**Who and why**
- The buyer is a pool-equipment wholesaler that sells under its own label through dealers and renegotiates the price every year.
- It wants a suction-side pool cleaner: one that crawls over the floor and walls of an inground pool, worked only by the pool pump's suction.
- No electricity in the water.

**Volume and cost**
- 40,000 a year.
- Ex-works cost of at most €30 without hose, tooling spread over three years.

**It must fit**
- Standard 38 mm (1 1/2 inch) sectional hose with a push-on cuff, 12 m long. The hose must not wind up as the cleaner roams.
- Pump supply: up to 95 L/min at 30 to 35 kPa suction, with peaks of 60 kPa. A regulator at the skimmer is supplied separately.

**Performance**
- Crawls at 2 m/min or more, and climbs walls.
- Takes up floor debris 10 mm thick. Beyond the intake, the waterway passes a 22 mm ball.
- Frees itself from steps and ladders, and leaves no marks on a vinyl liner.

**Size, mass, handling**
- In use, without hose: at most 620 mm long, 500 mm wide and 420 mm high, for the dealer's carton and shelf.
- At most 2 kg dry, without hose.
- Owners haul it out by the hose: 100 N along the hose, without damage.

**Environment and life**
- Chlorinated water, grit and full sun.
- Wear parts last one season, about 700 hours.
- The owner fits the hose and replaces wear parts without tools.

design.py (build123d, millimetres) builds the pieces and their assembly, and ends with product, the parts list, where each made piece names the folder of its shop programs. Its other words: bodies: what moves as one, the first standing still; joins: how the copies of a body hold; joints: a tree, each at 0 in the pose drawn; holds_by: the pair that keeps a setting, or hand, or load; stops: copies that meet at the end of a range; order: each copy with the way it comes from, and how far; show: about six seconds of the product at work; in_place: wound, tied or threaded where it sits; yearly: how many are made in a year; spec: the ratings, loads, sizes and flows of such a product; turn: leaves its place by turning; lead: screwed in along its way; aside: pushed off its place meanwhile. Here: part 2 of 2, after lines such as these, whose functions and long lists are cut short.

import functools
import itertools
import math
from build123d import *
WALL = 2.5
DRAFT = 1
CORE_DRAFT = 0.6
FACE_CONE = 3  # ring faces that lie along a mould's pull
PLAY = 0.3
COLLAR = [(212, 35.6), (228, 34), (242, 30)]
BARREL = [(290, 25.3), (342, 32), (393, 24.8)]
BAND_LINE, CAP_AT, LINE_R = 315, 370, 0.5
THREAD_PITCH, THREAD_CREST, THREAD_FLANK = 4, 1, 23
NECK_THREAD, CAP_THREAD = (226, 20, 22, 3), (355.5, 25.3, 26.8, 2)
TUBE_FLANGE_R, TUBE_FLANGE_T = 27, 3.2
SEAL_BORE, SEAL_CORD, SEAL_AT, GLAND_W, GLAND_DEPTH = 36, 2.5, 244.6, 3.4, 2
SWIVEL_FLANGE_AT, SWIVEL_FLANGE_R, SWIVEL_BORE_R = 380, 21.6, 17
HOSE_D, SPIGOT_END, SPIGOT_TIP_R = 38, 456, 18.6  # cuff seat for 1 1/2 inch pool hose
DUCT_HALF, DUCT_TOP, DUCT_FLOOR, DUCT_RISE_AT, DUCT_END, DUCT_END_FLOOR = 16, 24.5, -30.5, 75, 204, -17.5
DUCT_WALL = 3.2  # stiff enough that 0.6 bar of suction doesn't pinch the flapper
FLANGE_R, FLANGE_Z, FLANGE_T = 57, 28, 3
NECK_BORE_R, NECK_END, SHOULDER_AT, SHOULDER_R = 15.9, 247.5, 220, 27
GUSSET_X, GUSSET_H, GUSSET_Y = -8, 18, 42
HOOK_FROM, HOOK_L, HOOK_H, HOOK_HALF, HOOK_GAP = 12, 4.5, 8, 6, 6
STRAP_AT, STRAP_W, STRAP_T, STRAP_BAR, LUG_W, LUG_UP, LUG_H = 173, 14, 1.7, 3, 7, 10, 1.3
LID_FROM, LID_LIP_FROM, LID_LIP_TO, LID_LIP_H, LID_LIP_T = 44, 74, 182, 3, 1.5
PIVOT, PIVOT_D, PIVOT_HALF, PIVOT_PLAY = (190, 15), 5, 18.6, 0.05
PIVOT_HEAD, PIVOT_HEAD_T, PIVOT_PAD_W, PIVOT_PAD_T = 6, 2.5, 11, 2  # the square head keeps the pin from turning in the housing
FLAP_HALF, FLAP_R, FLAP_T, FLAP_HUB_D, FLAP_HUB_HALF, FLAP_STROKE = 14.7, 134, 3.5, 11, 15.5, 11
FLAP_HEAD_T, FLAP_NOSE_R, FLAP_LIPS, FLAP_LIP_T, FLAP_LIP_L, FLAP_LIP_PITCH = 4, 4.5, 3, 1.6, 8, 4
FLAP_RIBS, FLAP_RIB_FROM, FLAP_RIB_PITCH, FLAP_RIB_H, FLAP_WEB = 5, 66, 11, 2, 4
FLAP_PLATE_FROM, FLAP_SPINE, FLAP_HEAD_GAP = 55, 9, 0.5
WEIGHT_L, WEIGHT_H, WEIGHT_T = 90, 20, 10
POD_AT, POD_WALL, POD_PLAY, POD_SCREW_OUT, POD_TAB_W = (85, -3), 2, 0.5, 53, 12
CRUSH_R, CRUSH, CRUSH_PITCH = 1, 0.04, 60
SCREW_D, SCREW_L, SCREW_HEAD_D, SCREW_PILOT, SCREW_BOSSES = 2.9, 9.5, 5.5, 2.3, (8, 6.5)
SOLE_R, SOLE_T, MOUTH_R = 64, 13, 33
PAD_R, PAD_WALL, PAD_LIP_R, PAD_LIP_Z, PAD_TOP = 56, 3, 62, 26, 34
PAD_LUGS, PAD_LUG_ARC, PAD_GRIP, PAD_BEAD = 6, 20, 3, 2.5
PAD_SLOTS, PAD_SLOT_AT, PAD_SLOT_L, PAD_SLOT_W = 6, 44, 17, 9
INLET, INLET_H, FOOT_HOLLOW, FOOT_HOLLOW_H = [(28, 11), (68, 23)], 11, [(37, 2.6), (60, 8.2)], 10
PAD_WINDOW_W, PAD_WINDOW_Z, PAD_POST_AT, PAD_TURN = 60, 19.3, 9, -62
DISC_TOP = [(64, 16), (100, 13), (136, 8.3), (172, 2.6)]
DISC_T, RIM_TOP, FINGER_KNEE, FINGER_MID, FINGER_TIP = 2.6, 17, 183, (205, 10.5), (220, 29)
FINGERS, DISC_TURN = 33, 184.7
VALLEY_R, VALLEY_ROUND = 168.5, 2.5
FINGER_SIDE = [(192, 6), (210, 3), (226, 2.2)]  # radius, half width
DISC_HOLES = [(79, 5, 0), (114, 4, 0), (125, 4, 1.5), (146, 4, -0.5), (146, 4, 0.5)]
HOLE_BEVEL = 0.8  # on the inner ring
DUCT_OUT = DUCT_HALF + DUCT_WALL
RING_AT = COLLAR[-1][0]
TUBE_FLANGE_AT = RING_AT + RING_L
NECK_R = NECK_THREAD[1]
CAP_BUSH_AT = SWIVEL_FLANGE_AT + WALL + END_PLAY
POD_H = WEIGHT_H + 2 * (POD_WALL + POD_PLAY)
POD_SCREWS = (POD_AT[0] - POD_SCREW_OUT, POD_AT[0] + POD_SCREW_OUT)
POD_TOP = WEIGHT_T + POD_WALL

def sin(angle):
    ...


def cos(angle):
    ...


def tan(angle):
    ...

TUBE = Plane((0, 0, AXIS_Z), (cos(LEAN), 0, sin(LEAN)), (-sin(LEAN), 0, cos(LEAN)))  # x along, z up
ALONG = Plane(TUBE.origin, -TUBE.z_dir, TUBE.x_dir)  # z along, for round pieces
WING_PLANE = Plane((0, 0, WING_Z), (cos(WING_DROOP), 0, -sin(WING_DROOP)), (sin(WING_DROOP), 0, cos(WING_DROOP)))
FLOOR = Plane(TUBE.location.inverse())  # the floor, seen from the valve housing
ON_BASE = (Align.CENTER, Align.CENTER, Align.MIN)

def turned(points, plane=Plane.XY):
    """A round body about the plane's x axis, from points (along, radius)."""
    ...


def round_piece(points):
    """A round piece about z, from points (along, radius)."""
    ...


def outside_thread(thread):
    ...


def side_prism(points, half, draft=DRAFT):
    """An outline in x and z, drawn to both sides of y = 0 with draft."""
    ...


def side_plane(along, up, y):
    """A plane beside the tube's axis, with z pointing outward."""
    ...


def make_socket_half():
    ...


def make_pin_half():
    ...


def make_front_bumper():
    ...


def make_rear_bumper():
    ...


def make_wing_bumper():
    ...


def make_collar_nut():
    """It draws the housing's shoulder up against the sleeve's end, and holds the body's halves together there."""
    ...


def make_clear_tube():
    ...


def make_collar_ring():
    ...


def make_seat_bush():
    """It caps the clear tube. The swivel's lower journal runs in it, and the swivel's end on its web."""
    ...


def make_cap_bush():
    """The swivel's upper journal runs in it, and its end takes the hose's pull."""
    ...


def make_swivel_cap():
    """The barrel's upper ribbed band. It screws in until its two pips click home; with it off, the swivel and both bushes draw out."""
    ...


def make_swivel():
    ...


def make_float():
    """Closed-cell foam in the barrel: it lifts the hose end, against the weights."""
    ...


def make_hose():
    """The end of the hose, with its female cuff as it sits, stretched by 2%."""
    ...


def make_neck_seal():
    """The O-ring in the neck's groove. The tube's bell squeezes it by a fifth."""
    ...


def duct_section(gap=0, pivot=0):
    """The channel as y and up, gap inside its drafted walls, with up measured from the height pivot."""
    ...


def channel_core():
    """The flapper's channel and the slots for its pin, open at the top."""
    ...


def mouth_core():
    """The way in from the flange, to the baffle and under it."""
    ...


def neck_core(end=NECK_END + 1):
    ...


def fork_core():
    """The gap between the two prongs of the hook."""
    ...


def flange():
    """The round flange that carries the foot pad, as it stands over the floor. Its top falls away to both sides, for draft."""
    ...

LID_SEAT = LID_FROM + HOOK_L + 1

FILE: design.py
def make_valve_housing():
    roof, keel, end, lid_top = DUCT_TOP + DUCT_OUT * tan(DRAFT), DUCT_FLOOR - WALL - PLAY, DUCT_END + WALL, DUCT_TOP + WALL
    gland, cone = NECK_R + PLAY - GLAND_DEPTH, tan(FACE_CONE)
    with BuildPart() as part:
        relief = [(LID_SEAT, roof), (LID_SEAT - 1, DUCT_TOP - 0.5), (LID_FROM - 0.5, DUCT_TOP - 0.5), (LID_FROM - 1.5, roof)]  # the cover's edge tilts in here
        add(side_prism([(-45, keel), (DUCT_RISE_AT, keel), (end, DUCT_END_FLOOR - WALL - PLAY), (end, roof), *relief, (-45, roof)], DUCT_OUT))
        fillet(part.edges().filter_by(lambda e: abs(e.center().Y) > DUCT_OUT - 0.01 and e.length > 80 and e.center().Z < 0), DUCT_WALL + PLAY)
        split(bisect_by=FLOOR.offset(FLANGE_Z + 1))
        for side in (1, -1):  # pads round the slots for the pivot pin
            with BuildSketch(side_plane(PIVOT[0], DUCT_TOP, side * (DUCT_OUT - 1))):
                SlotCenterToCenter(2 * (DUCT_TOP - PIVOT[1]), PIVOT_PAD_W, rotation=90)
            extrude(amount=PIVOT_HALF + PIVOT_PAD_T - DUCT_OUT + 1, taper=DRAFT)
        with BuildSketch(Plane.XY.offset(DUCT_TOP)):  # the cover's seat
            with Locations((LID_SEAT - 1, 0)):
                Rectangle(SHOULDER_AT, 3 * DUCT_OUT, align=(Align.MIN, Align.CENTER))
        extrude(amount=DUCT_TOP, mode=Mode.SUBTRACT)
        add(FLOOR * flange())
        add(turned([(DUCT_END + 1, 0), (DUCT_END + 1, DUCT_OUT - 1), (end + 1, NECK_R), (SHOULDER_AT - PLAY, NECK_R), (SHOULDER_AT, SHOULDER_R), (SHOULDER_AT + WALL - 0.5, SHOULDER_R),
                    (SHOULDER_AT + WALL + 0.5 * cone, SHOULDER_R - 0.5), (SHOULDER_AT + WALL + (SHOULDER_R - NECK_R) * cone, NECK_R),
                    (SEAL_AT - GLAND_W / 2 - 0.1, NECK_R), (SEAL_AT - GLAND_W / 2, gland), (SEAL_AT + GLAND_W / 2, gland), (SEAL_AT + GLAND_W / 2 + 0.1, NECK_R),
                    (NECK_END - 0.4, NECK_R), (NECK_END, NECK_R - 0.4), (NECK_END, 0)]))
        add([TUBE.location.inverse() * ALONG.location * turn for turn in outside_thread(NECK_THREAD)])
        nose = LID_FROM + HOOK_L
        add(side_prism([(HOOK_FROM, DUCT_TOP - 1), (LID_FROM - 0.1, DUCT_TOP - 1), (LID_FROM - 0.1, lid_top), (nose - 0.8, lid_top), (nose, lid_top + 0.8), (nose, DUCT_TOP + HOOK_H - 2),
                        (nose - 2, DUCT_TOP + HOOK_H), (HOOK_FROM + HOOK_H + 4, DUCT_TOP + HOOK_H)], HOOK_HALF))
        for side in (1, -1):
            wall = side * (DUCT_OUT - 1)
            with BuildSketch(Plane.YZ.offset(STRAP_AT)):  # the lug for the cover's strap, ramped from above
                lug = [(-1, 0), (LUG_H, 0), (LUG_H, 1), (0, 6), (-1, 6)]
                Polygon(*[(side * (DUCT_OUT + out), LUG_UP + 0.05 + up) for out, up in lug[::side]], align=None)
            extrude(amount=LUG_W / 2, both=True)
            for along, size in zip(POD_SCREWS, SCREW_BOSSES):
                with BuildSketch(side_plane(along, POD_AT[1], wall)):
                    Circle(size / 2 + (1 + WEIGHT_T) * tan(DRAFT))
                extrude(amount=1 + WEIGHT_T, taper=DRAFT)
            with BuildSketch(*[side_plane(along, POD_AT[1], side * (DUCT_OUT + WEIGHT_T)) for along in POD_SCREWS]):
                Circle(SCREW_PILOT / 2)
            extrude(amount=0.5 - SCREW_L, taper=CORE_DRAFT, mode=Mode.SUBTRACT)
            foot = FLANGE_Z + FLANGE_T - 1
            add(FLOOR * Solid.make_loft([Wire.make_polygon([(GUSSET_X + u * thick, y, z) for u, z in ((-1, foot), (1, foot), (1, foot + high), (-1, foot + high))])
                                         for y, thick, high in ((wall, 1.2, GUSSET_H), (side * GUSSET_Y, 0.8, 1))]))
        add([channel_core(), mouth_core(), neck_core(), fork_core()], mode=Mode.SUBTRACT)
    return part.part


def strap_windows():
    """The openings in the cover's straps, down to the bars that catch under the housing's lugs."""
    with BuildPart() as part:
        with BuildSketch(Plane.XY.offset(LUG_UP)):
            with Locations(*[(STRAP_AT, side * (DUCT_OUT + 2.5)) for side in (1, -1)]):
                Rectangle(LUG_W + 2 * PLAY, 4.8)
        extrude(amount=DUCT_TOP + 2 * WALL - LUG_UP, taper=-DRAFT)
    return part.part


def make_chamber_cover():
    end, inside = DUCT_END + WALL, DUCT_OUT + 0.15
    with BuildPart() as part:
        with BuildSketch(Plane.XY.offset(DUCT_TOP)):
            with Locations(((LID_FROM + end) / 2, 0)):
                Rectangle(end - LID_FROM, 2 * DUCT_OUT)
            with Locations((STRAP_AT, 0)):
                Rectangle(STRAP_W, 2 * (inside + STRAP_T))
        extrude(amount=WALL)
        chamfer(part.edges().group_by(Axis.Z)[-1].filter_by(Axis.X), 1.6)
        with BuildSketch(Plane.XY.offset(DUCT_TOP)):
            with Locations(*[(STRAP_AT, side * (inside + STRAP_T / 2)) for side in (1, -1)]):
                Rectangle(STRAP_W, STRAP_T)
        extrude(amount=LUG_UP - STRAP_BAR - DUCT_TOP, taper=CORE_DRAFT)
        add(strap_windows(), mode=Mode.SUBTRACT)
        with BuildSketch(Plane.XY.offset(DUCT_TOP)):  # lips that locate it, and prop the duct's walls against the suction
            with Locations(*[((LID_LIP_FROM + LID_LIP_TO) / 2, side * (DUCT_HALF - 0.15 - LID_LIP_T / 2)) for side in (1, -1)]):
                Rectangle(LID_LIP_TO - LID_LIP_FROM, LID_LIP_T)
        extrude(amount=-LID_LIP_H, taper=3)
        for side, size in ((1, PIVOT_D), (-1, PIVOT_HEAD)):  # prongs that keep the pivot pin down in its slots
            with BuildSketch(Plane.XY.offset(DUCT_TOP)):
                with Locations((PIVOT[0], side * (DUCT_HALF + PIVOT_HALF) / 2)):
                    Rectangle(size - PLAY, PIVOT_HALF - DUCT_HALF - PLAY)
            extrude(amount=PIVOT[1] + size / 2 + PIVOT_PLAY - DUCT_TOP, taper=2 * DRAFT)
        with BuildSketch(Plane.XY.offset(DUCT_TOP + WALL)):  # ribs that keep it flat
            with Locations(*[((LID_SEAT + PIVOT[0]) / 2, side * (HOOK_HALF + HOOK_GAP / 2) / 2) for side in (1, -1)]):
                Rectangle(PIVOT[0] - LID_SEAT - 1, LID_LIP_T)
        extrude(amount=LID_LIP_H, taper=DRAFT)
    return part.part


# The flapper is drawn with its plate along -x from the pivot. At rest its nose lies on the duct's floor; wide open, its top lip touches the cover.
HEEL_R = FLAP_R - FLAP_LIP_L
NOSE_UP = FLAP_NOSE_R - FLAP_T / 2
FLAP_SHUT = math.degrees(math.asin((PIVOT[1] - DUCT_FLOOR - FLAP_NOSE_R) / math.hypot(HEEL_R, NOSE_UP)) + math.atan(NOSE_UP / HEEL_R))
FLAP_HEAD = math.degrees(math.asin((DUCT_TOP - PIVOT[1]) / FLAP_R)) + FLAP_SHUT - FLAP_STROKE


def make_flapper():
    def at(radius, below):
        """A point of the head, below its top by that length of arc."""
        angle = FLAP_HEAD - math.degrees(below / FLAP_R)
        return -radius * cos(angle), radius * sin(angle)

    back, top = HEEL_R - FLAP_HEAD_T, FLAP_T / 2
    outline = [(-HEEL_R, -top), (-FLAP_PLATE_FROM, -top), (-FLAP_PLATE_FROM, top)]
    for k in range(FLAP_RIBS):
        x = -FLAP_RIB_FROM - k * FLAP_RIB_PITCH
        outline += [(x + 2, top), (x + 0.8, top + FLAP_RIB_H), (x - 0.8, top + FLAP_RIB_H), (x - 2, top)]
    outline += [(-back, top), at(back, 14), at(back, 0.4)]
    for k in range(FLAP_LIPS):
        lip = k * FLAP_LIP_PITCH
        outline += [at(HEEL_R, lip - 0.3)] * (k > 0) + [at(FLAP_R, lip), at(FLAP_R, lip + FLAP_LIP_T), at(HEEL_R, lip + FLAP_LIP_T + 0.3)]
    outline += [(0.3 - HEEL_R, NOSE_UP + FLAP_NOSE_R), (-HEEL_R - FLAP_NOSE_R, NOSE_UP)]
    with BuildPart() as part:
        with BuildSketch(Plane.XZ):
            with BuildLine():
                Polyline(*outline)
                # The round nose lets the jet cling to the plate; behind a square edge it would break away, and the flapper would hover.
                ThreePointArc(outline[-1], (-HEEL_R - FLAP_NOSE_R * cos(45), NOSE_UP - FLAP_NOSE_R * sin(45)), outline[0])
            make_face()
        extrude(amount=DUCT_HALF, both=True, taper=CORE_DRAFT)
        # Only the head runs close to the duct's walls, and parallel to them. Behind that short land the plate is narrower, and grit falls through.
        with BuildSketch(Plane.YZ.rotated((0, FLAP_SHUT, 0))):
            Polygon(*duct_section(FLAP_HEAD_GAP, PIVOT[1]), align=None)
        extrude(amount=-2 * FLAP_R, mode=Mode.INTERSECT)
        with Locations(*[(1 - back, side * (FLAP_HALF + 1), 0) for side in (1, -1)]):
            Box(FLAP_R, 2, 2 * FLAP_NOSE_R, align=(Align.MIN, Align.CENTER, Align.CENTER), mode=Mode.SUBTRACT)
        # Between plate and hub it is only a spine: the water above the plate gets out of its way there, and takes the grit along.
        ridge, root = at(back + 1, 3), (-1, FLAP_HUB_D / 2 - 0.5)
        knee = (-FLAP_RIB_FROM + 4, root[1] + (ridge[1] - root[1]) * (4 - FLAP_RIB_FROM - root[0]) / (ridge[0] - root[0]))
        add(side_prism([(knee[0] + 1, 0), (knee[0] + 1, knee[1] - 0.5), ridge, (-back - 1, 0)], FLAP_WEB / 2))
        add(side_prism([(root[0], -root[1]), root, knee, (knee[0], 0.3 - top)], FLAP_SPINE / 2))
        for side in (1, -1):  # cored out to an I-section
            with BuildSketch(Plane.XZ.offset(side * (FLAP_WEB / 2 - 0.5))):
                near, far = -FLAP_HUB_D / 2 - 1, knee[0] + WALL
                Polygon((near, WALL - root[1]), (near, root[1] - top), (far, knee[1] - WALL), (far, top + 0.5), align=None)
            extrude(amount=side * FLAP_SPINE / 2, taper=-DRAFT, mode=Mode.SUBTRACT)
        with BuildSketch(Plane.XZ):
            Circle(FLAP_HUB_D / 2)
        extrude(amount=FLAP_HUB_HALF, both=True, taper=CORE_DRAFT)
        mouth = [(FLAP_HUB_HALF, 0), (FLAP_HUB_HALF, PIVOT_D / 2 + 0.6), (FLAP_HUB_HALF - 0.6, PIVOT_D / 2 + PLAY / 2)]
        add(turned([*mouth, *[(-y, radius) for y, radius in mouth[::-1]]], Plane((0, 0, 0), (0, 1, 0), (0, 0, 1))), mode=Mode.SUBTRACT)
    return part.part


PIVOT_L = 2 * PIVOT_HALF - PLAY


def pivot_outline():
    """The pin before its head's flats, from its tip to its head: along, radius. Its head begins at 0."""
    tip, shank, head = PIVOT_HEAD_T - PIVOT_L, PIVOT_D / 2, 0.66 * PIVOT_HEAD
    return [(tip, 0), (tip, shank - 0.3), (tip + 0.4, shank), (0, shank), (0, head), (PIVOT_HEAD_T, head), (PIVOT_HEAD_T, 0)]


def make_pivot_pin():
    with BuildPart() as part:
        add(round_piece(pivot_outline()))
        Box(PIVOT_HEAD, PIVOT_HEAD, 2 * PIVOT_L, mode=Mode.INTERSECT)
    return part.part


def make_weight():
    with BuildPart() as part:
        Box(WEIGHT_L, WEIGHT_H, WEIGHT_T, align=ON_BASE)
    return part.part


def make_weight_cover():
    """Open toward -z, with a tab for a screw at each end."""
    length = WEIGHT_L + POD_H - WEIGHT_H
    with BuildPart() as part:
        with BuildSketch():
            RectangleRounded(length, POD_H, 3)
        extrude(amount=POD_TOP, taper=DRAFT)
        fillet(part.edges().group_by(Axis.Z)[-1], POD_WALL)
        with BuildSketch(Plane.XY.offset(WEIGHT_T)):
            SlotCenterToCenter(2 * POD_SCREW_OUT, POD_TAB_W)
        extrude(amount=POD_WALL)
        with BuildSketch(Plane.XY.offset(WEIGHT_T)):  # under the tabs the walls lean the other way, for the core
            with GridLocations(length - 1, 0, 2, 1):
                Rectangle(2, POD_TAB_W)
        extrude(amount=-WEIGHT_T, taper=DRAFT)
        with BuildSketch():
            Rectangle(WEIGHT_L + 2 * POD_PLAY, WEIGHT_H + 2 * POD_PLAY)
        extrude(amount=WEIGHT_T, taper=DRAFT, mode=Mode.SUBTRACT)
        # Crush ribs grip the weight, so that it can't knock.
        crush = round_piece([(0.5, 0), (0.5, CRUSH_R - 0.5), (3, CRUSH_R), (WEIGHT_T + 0.5, CRUSH_R), (WEIGHT_T + 0.5, 0)])
        ends, sides = (size / 2 + CRUSH_R - CRUSH for size in (WEIGHT_L, WEIGHT_H))
        add([Pos(way * x, y) * crush for way in (1, -1) for x, y in ((ends, 0), (CRUSH_PITCH / 2, sides), (CRUSH_PITCH / 2, -sides))])
        with Locations((POD_SCREW_OUT, 0, POD_TOP), (-POD_SCREW_OUT, 0, POD_TOP)):
            Hole(SCREW_D / 2 + PLAY)
    return part.part


def make_screw():
    with BuildPart() as part:
        add(round_piece([(-SCREW_L, 0), (-SCREW_L, 0.3), (2.3 - SCREW_L, SCREW_D / 2), (0, SCREW_D / 2), (0, SCREW_HEAD_D / 2), (1.4, SCREW_HEAD_D / 2), (2.4, 1.8), (2.4, 0)]))
        with BuildSketch(Plane.XY.offset(2.4)):
            Rectangle(3, 0.7)
            Rectangle(0.7, 3)
        extrude(amount=-1.3, mode=Mode.SUBTRACT)
    return part.part


# ---------------------------------------------------------------- foot pad and disc

def pad_inside():
    """The inner side of the foot pad, from its top down: the seat for the flange, the wall and the sole."""
    inner = PAD_R - PAD_WALL
    return [(PAD_TOP, FLANGE_R + 0.5), (FLANGE_Z + FLANGE_T, FLANGE_R), (FLANGE_Z, FLANGE_R - 0.05), (FLANGE_Z, inner + 0.3), (SOLE_T, inner), (SOLE_T, MOUTH_R), (0, MOUTH_R + 0.8)]


def pad_lug():
    """One of the lugs that snap over the flange."""
    grip, tip = FLANGE_Z + FLANGE_T, FLANGE_R - PAD_GRIP
    with BuildPart() as part:
        with BuildSketch(Plane.XZ.rotated((0, 0, -PAD_LUG_ARC / 2))):
            Polygon((tip, grip), (FLANGE_R + 1, grip), (FLANGE_R + 1, PAD_TOP), (FLANGE_R - 0.5, PAD_TOP), (tip, grip + 0.8), align=None)
        revolve(axis=Axis.Z, revolution_arc=PAD_LUG_ARC)
    return part.part


def pad_sole_cuts():
    """The inlets that lead from under the disc to the mouth, a slot in the roof of each, and the hollows of the feet between them."""
    with BuildPart() as slots:
        with BuildSketch(Plane.XY.offset(SOLE_T)):
            with PolarLocations(PAD_SLOT_AT, PAD_SLOTS):
                RectangleRounded(PAD_SLOT_W, PAD_SLOT_L, 2)
        extrude(amount=-SOLE_T, taper=-2)
        for plan, height, turn in ((INLET, INLET_H, 0), (FOOT_HOLLOW, FOOT_HOLLOW_H, 180 / PAD_SLOTS)):
            with BuildSketch():
                with PolarLocations(0, PAD_SLOTS, turn):
                    Polygon(*[(r, -half) for r, half in plan], *plan[::-1], align=None)
            extrude(amount=height, taper=3)
    return slots.part


def make_foot_pad():
    bead = RIM_TOP + 2 * PLAY
    with BuildPart() as part:
        add(round_piece([(0, SOLE_R - 2), (2, SOLE_R - 0.4), (SOLE_T - 1, SOLE_R), (SOLE_T - 0.3, SOLE_R - 1), (SOLE_T, PAD_R), (bead, PAD_R), (bead + 0.2, PAD_R + PAD_BEAD),
                         (PAD_WINDOW_Z - 0.3, PAD_R + PAD_BEAD), (PAD_WINDOW_Z, PAD_R), (PAD_LIP_Z, PAD_R), (PAD_LIP_Z + 0.3, PAD_LIP_R - 1), (PAD_LIP_Z + 1.3, PAD_LIP_R),
                         (PAD_TOP - 1.5, PAD_LIP_R), (PAD_TOP, PAD_LIP_R - 1.5), *pad_inside()]))
        add([pad_lug().rotate(Axis.Z, 360 * k / PAD_LUGS) for k in range(PAD_LUGS)])
        add(pad_sole_cuts(), mode=Mode.SUBTRACT)
        # Windows above the disc draw in what floats by; posts beside them carry the lip.
        for side in (1, -1):
            with BuildSketch(Plane.XZ.offset(side * PAD_R / 2)):
                with Locations((0, (PAD_WINDOW_Z + PAD_LIP_Z) / 2)):
                    RectangleRounded(PAD_WINDOW_W, PAD_LIP_Z - PAD_WINDOW_Z - 1.4, 2)
            extrude(amount=side * (PAD_R / 2 + 2), taper=-DRAFT, mode=Mode.SUBTRACT)
        with BuildSketch(Plane.XY.offset(PAD_WINDOW_Z - 1)):
            with Locations((PAD_R + 0.5, 0), (-PAD_R - 0.5, 0)):
                Ellipse(3, PAD_POST_AT)
        extrude(amount=PAD_LIP_Z - PAD_WINDOW_Z + 2)
    return part.part


def disc_underside():
    """Radius and z: the rim, the web, the knee where the fingers leave the floor, and the fingers."""
    rim = [(PAD_R + 0.5, SOLE_T + PLAY), (DISC_TOP[0][0], SOLE_T + PLAY)]
    web = [(r, z - DISC_T) for r, z in DISC_TOP[1:]]
    return rim, web, [(FINGER_KNEE, 0), (FINGER_MID[0] + 0.6 * DISC_T, FINGER_MID[1] - 0.8 * DISC_T), (FINGER_TIP[0] + 0.8 * DISC_T, FINGER_TIP[1] - 0.6 * DISC_T)]


def make_disc():
    pitch = 360 / FINGERS
    rim, web, finger = disc_underside()
    with BuildSketch() as gap:
        with BuildLine():
            side = [Vector(r, half).rotate(Axis.Z, -pitch / 2) for r, half in FINGER_SIDE]
            ThreePointArc((VALLEY_R, 0), side[0], side[1])
            Polyline(side[1], side[2], (side[2].X + 2, 0))
            mirror(about=Plane.XZ)
        make_face()
        fillet(gap.vertices().sort_by(Axis.X)[0], VALLEY_ROUND)
    with BuildPart() as part:
        with BuildSketch(Plane.XZ):
            with BuildLine():
                Polyline(DISC_TOP[0], (DISC_TOP[0][0] - 1, RIM_TOP), (rim[0][0] + 0.8, RIM_TOP), (rim[0][0] + 0.1, RIM_TOP - 0.8), *rim, web[0])
                ThreePointArc(*web)
                Line(web[-1], finger[0])
                ThreePointArc(*finger)
                RadiusArc(finger[-1], FINGER_TIP, -DISC_T / 2 - 0.05)
                ThreePointArc(FINGER_TIP, FINGER_MID, (FINGER_KNEE, DISC_T))
                Line((FINGER_KNEE, DISC_T), DISC_TOP[-1])
                ThreePointArc(*DISC_TOP[:0:-1])
                Line(DISC_TOP[1], DISC_TOP[0])
            make_face()
        revolve(axis=Axis.Z)
        with BuildSketch(Plane.XY.offset(-1)):
            with PolarLocations(0, FINGERS, pitch / 2):
                add(gap.sketch)
            for radius, size, offset in DISC_HOLES:
                with PolarLocations(radius, FINGERS // 3, offset * pitch):
                    Circle(size / 2)
        extrude(amount=FINGER_TIP[1] + 3, mode=Mode.SUBTRACT)
        radius, size, offset = DISC_HOLES[0]
        (r0, z0), (r1, z1) = DISC_TOP[:2]
        with BuildSketch(Plane.XY.offset(z0 + (z1 - z0) * (radius - r0) / (r1 - r0) - HOLE_BEVEL - 0.5)):
            with PolarLocations(radius, FINGERS // 3, offset * pitch):
                Circle(size / 2 - 0.5)
        extrude(amount=HOLE_BEVEL + 1.5, taper=-45, mode=Mode.SUBTRACT)
    return part.part


def on_side(along, side, out=0):
    return TUBE.location * side_plane(along, POD_AT[1], side * (DUCT_OUT + out)).location


def in_housing(along, y, up):
    return list(TUBE.from_local_coords((along, y, up)))


def made(folder, material, finish):
    return {"folder": folder, "material": material, "finish": finish}


AT_PIVOT = TUBE.location * Pos(PIVOT[0], 0, PIVOT[1])

PIN_PLACE = AT_PIVOT * Pos(0, PIVOT_HEAD_T - PIVOT_L / 2, 0) * Rot(90, 0, 0)
FLAPPER_PLACE = AT_PIVOT * Rot(0, -FLAP_SHUT, 0)


if __name__ == "__main__":
    weight, weight_cover, screw = make_weight(), make_weight_cover(), make_screw()
    assembly = Compound(children=[
        Rot(0, 0, DISC_TURN) * make_disc(),  # Disc-1
        Rot(0, 0, PAD_TURN) * make_foot_pad(),  # Foot pad-1
        TUBE.location * make_valve_housing(),  # Valve housing-1
        TUBE.location * make_chamber_cover(),  # Chamber cover-1
        FLAPPER_PLACE * make_flapper(),  # Flapper-1
        PIN_PLACE * make_pivot_pin(),  # Pivot pin-1
        *[on_side(POD_AT[0], side) * weight for side in (1, -1)],  # Weight
        *[on_side(POD_AT[0], side) * weight_cover for side in (1, -1)],  # Weight cover
        *[on_side(along, side, POD_TOP) * screw for side in (1, -1) for along in POD_SCREWS],  # Screw
        Location() * make_socket_half(),  # Socket half-1
        Location() * make_pin_half(),  # Pin half-1
        Location() * make_front_bumper(),  # Front bumper-1
        Location() * make_rear_bumper(),  # Rear bumper-1
        WING_PLANE.location * make_wing_bumper(),  # Wing bumper-1
        ALONG.location * make_collar_nut(),  # Collar nut-1
        ALONG.location * make_clear_tube(),  # Clear tube-1
        ALONG.location * Pos(0, 0, RING_AT) * make_collar_ring(),  # Collar ring-1
        ALONG.location * Pos(0, 0, SEAL_AT) * make_neck_seal(),  # Neck seal-1
        ALONG.location * make_float(),  # Float-1
        ALONG.location * make_swivel(),  # Swivel-1
        ALONG.location * make_seat_bush(),  # Seat bush-1
        ALONG.location * Pos(0, 0, CAP_BUSH_AT) * make_cap_bush(),  # Cap bush-1
        ALONG.location * make_swivel_cap(),  # Swivel cap-1
        ALONG.location * make_hose(),  # Hose-1
    ])

DARK_BLUE, LIGHT_BLUE, GREY, TINTED = "#16248f plastic", "#1479d0 plastic", "#8e9193 plastic", "#1c4f86 clear plastic"
UP_TUBE, DOWN_TUBE, OFF_DUCT = list(TUBE.x_dir), list(-TUBE.x_dir), list(TUBE.z_dir)
TUBE_LIFT = BARREL[0][0] - TUBE_FLANGE_AT - TUBE_FLANGE_T - 1.3  # how far the clear tube slides into the empty barrel

product = {
    "name": "Suction-side pool cleaner",
    "yearly": 40000,
    "pieces": {
        "Socket half": made("socket_half", "ASA", DARK_BLUE),
        "Pin half": made("pin_half", "ASA", DARK_BLUE),
        "Front bumper": made("front_bumper", "TPU", GREY),
        "Rear bumper": made("rear_bumper", "TPU", GREY),
        "Wing bumper": made("wing_bumper", "TPU", GREY),
        "Collar nut": made("collar_nut", "ASA", DARK_BLUE),
        "Swivel cap": made("swivel_cap", "ASA", DARK_BLUE),
        "Clear tube": made("clear_tube", "copolyester", TINTED),
        "Collar ring": made("collar_ring", "ASA", GREY),
        "Neck seal": {"bought": "ORING 36x2.5", "material": "rubber EPDM"},
        "Float": made("float", "foam", "white plastic"),
        "Swivel": made("swivel", "copolyester", TINTED),
        "Seat bush": made("seat_bush", "HDPE", "white plastic"),
        "Cap bush": made("cap_bush", "HDPE", "white plastic"),
        "Hose": {"bought": "sectional pool hose 38 mm with cuff", "material": "LDPE", "finish": "#6f9cc8 plastic", "grams": 55},
        "Valve housing": made("valve_housing", "ABS", LIGHT_BLUE),
        "Chamber cover": made("chamber_cover", "ABS", LIGHT_BLUE),
        "Flapper": made("flapper", "TPU", "#3cc4cf plastic"),
        "Pivot pin": made("pivot_pin", "stainless steel 316", "stainless steel"),
        "Weight": made("weight", "stainless steel 316", "stainless steel"),
        "Weight cover": made("weight_cover", "ABS", LIGHT_BLUE),
        "Screw": {"bought": "TAPPING 2.9x9.5", "material": "stainless steel 316"},
        "Foot pad": made("foot_pad", "TPU", LIGHT_BLUE),
        "Disc": made("disc", "TPU", "#6f7273 plastic"),
    },
    "bodies": {
        "disc": ["Disc-1"],
        "body": ["Foot pad-1", "Valve housing-1", "Chamber cover-1", "Pivot pin-1", "Weight-1", "Weight-2", "Weight cover-1", "Weight cover-2",
                 "Screw-1", "Screw-2", "Screw-3", "Screw-4", "Socket half-1", "Pin half-1", "Front bumper-1", "Rear bumper-1", "Wing bumper-1",
                 "Collar nut-1", "Clear tube-1", "Collar ring-1", "Neck seal-1", "Float-1", "Seat bush-1", "Cap bush-1", "Swivel cap-1"],
        "flapper": ["Flapper-1"],
        "swivel": ["Swivel-1", "Hose-1"],
    },
    "joins": [
        ["Pin half-1", "Socket half-1", "glue"],  # solvent cement in the stepped lap, which fuses ASA to ASA
        ["Wing bumper-1", "Socket half-1", "snap"],
        ["Wing bumper-1", "Pin half-1", "snap"],
        *[[nut, half, "snap"] for nut in ("Collar nut-1", "Swivel cap-1") for half in ("Socket half-1", "Pin half-1")],  # the detents that keep them from turning back
        *[[f"Weight-{k}", f"Weight cover-{k}", "press"] for k in (1, 2)],
        ["Chamber cover-1", "Valve housing-1", "snap"],
        ["Foot pad-1", "Valve housing-1", "snap"],
        ["Hose-1", "Swivel-1", "snap"],
    ],
    "joints": [
        {"name": "foot", "type": "hinge", "on": "disc", "moves": "body", "at": [0, 0, (SOLE_T + RIM_TOP) / 2], "axis": [0, 0, 1]},
        {"name": "flapper", "type": "hinge", "on": "body", "moves": "flapper", "at": in_housing(PIVOT[0], 0, PIVOT[1]), "axis": [0, 1, 0], "range": [0, FLAP_STROKE], "holds_by": "load"},
        {"name": "swivel", "type": "hinge", "on": "body", "moves": "swivel", "at": in_housing(SWIVEL_FLANGE_AT, 0, 0), "axis": UP_TUBE},
    ],
    "stops": [{"joint": "flapper", "at": 0, "between": ["Flapper-1", "Valve housing-1"]}, {"joint": "flapper", "at": FLAP_STROKE, "between": ["Flapper-1", "Chamber cover-1"]}],
    "order": [
        {"group": "stem", "steps": [
            {"put": ["Clear tube-1"]},
            {"put": ["Collar ring-1"], "from": DOWN_TUBE, "travel": 10}]},
        {"group": "flap", "steps": [
            {"put": ["Flapper-1"]},
            {"put": ["Pivot pin-1"], "from": [0, -1, 0], "travel": 40}]},
        *[{"group": f"pod {k}", "steps": [
            {"put": [f"Weight cover-{k}"]},
            {"put": [f"Weight-{k}"], "from": [0, -side, 0], "travel": 15}]} for k, side in ((1, 1), (2, -1))],
        {"group": "valve", "steps": [
            {"put": ["Valve housing-1"]},
            {"put": ["@flap"], "from": OFF_DUCT, "travel": 50},
            {"put": ["Chamber cover-1"], "turn": {"at": in_housing(LID_FROM + HOOK_L, 0, DUCT_TOP + WALL), "axis": [0, -1, 0], "angle": 4.5},
             "path": [list(TUBE.x_dir * 6), list(TUBE.z_dir * 30)]},
            {"put": ["@pod 1"], "from": [0, 1, 0], "travel": 20},
            {"put": ["Screw-1", "Screw-2"], "from": [0, 1, 0], "travel": 15},
            {"put": ["@pod 2"], "from": [0, -1, 0], "travel": 20},
            {"put": ["Screw-3", "Screw-4"], "from": [0, -1, 0], "travel": 15},
            {"put": ["Neck seal-1"], "from": UP_TUBE, "travel": 10}]},
        # The halves close on the float and two bumpers only. All that wears goes in afterwards, and comes out again by hand.
        {"put": ["Socket half-1"]},
        {"put": ["Front bumper-1", "Rear bumper-1", "Float-1"], "from": [0, -1, 0], "travel": 45},
        {"put": ["Pin half-1"], "from": [0, -1, 0], "travel": 65},
        {"put": ["Wing bumper-1"], "from": list(WING_PLANE.x_dir), "travel": 210},  # its arms are spread to pass the wing
        {"put": ["@stem"], "path": [list(-TUBE.x_dir * 10), [0, -70, 0]]},
        {"put": ["@valve"], "from": DOWN_TUBE, "travel": 320},
        {"put": ["Collar nut-1"], "path": [list(TUBE.x_dir * (NECK_END + 0.5 - COLLAR[0][0])), [0, -80, 0]], "lead": THREAD_PITCH, "at": in_housing(RING_AT, 0, 0),
         "aside": {copy: list(TUBE.x_dir * TUBE_LIFT) for copy in ("Clear tube-1", "Collar ring-1")}},
        {"put": ["Seat bush-1"], "from": UP_TUBE, "travel": 80},
        {"put": ["Swivel-1"], "from": UP_TUBE, "travel": 75},
        {"put": ["Cap bush-1"], "from": UP_TUBE, "travel": 75},
        {"put": ["Swivel cap-1"], "path": [list(TUBE.x_dir * 20), list(TUBE.x_dir * 85)], "lead": THREAD_PITCH, "at": in_housing(CAP_AT, 0, 0)},
        {"put": ["Foot pad-1"], "from": [0, 0, -1], "travel": 20},
        {"put": ["Disc-1"], "in_place": "opened"},  # a closed ring, stretched over the sole by hand
        {"put": ["Hose-1"], "from": UP_TUBE, "travel": 35},
    ],
    # The pool's pump draws the water: there is no motor, cable or board. The regulator valve that sets the suction sits at the skimmer, and is left off
    # At work the flapper beats some ten times a second, close to its seat, and the cleaner crawls toward its lean.
    "show": [{"move": {"flapper": FLAP_STROKE * (beat % 2), "foot": 70 * sin(18 * beat), "swivel": -18 * beat}, "seconds": 0.3, "steady": True} for beat in range(1, 21)],
    "spec": {
        "grams": 1600,
        # The first way is the duct, from the foot's mouth on; the second is the floor dirt's, from under the disc through an inlet of the sole.
        "flows": [{"of": "water", "bar": 0.6, "in": start, "out": in_housing(SPIGOT_END - 5, 0, 0), "open": {"flapper": FLAP_STROKE}, "bore": size}
                  for start, size in (([0, 0, SOLE_T], 22), ([(SOLE_R + 6) * cos(PAD_TURN), (SOLE_R + 6) * sin(PAD_TURN), INLET_H / 2], 10))],
        # Hauled off the floor by its hose, and the suction's peak on the shut flapper.
        "loads": [{"on": "Swivel-1", "newtons": 100, "way": UP_TUBE}, {"on": "Pivot pin-1", "newtons": 45, "way": UP_TUBE}],
    },
}
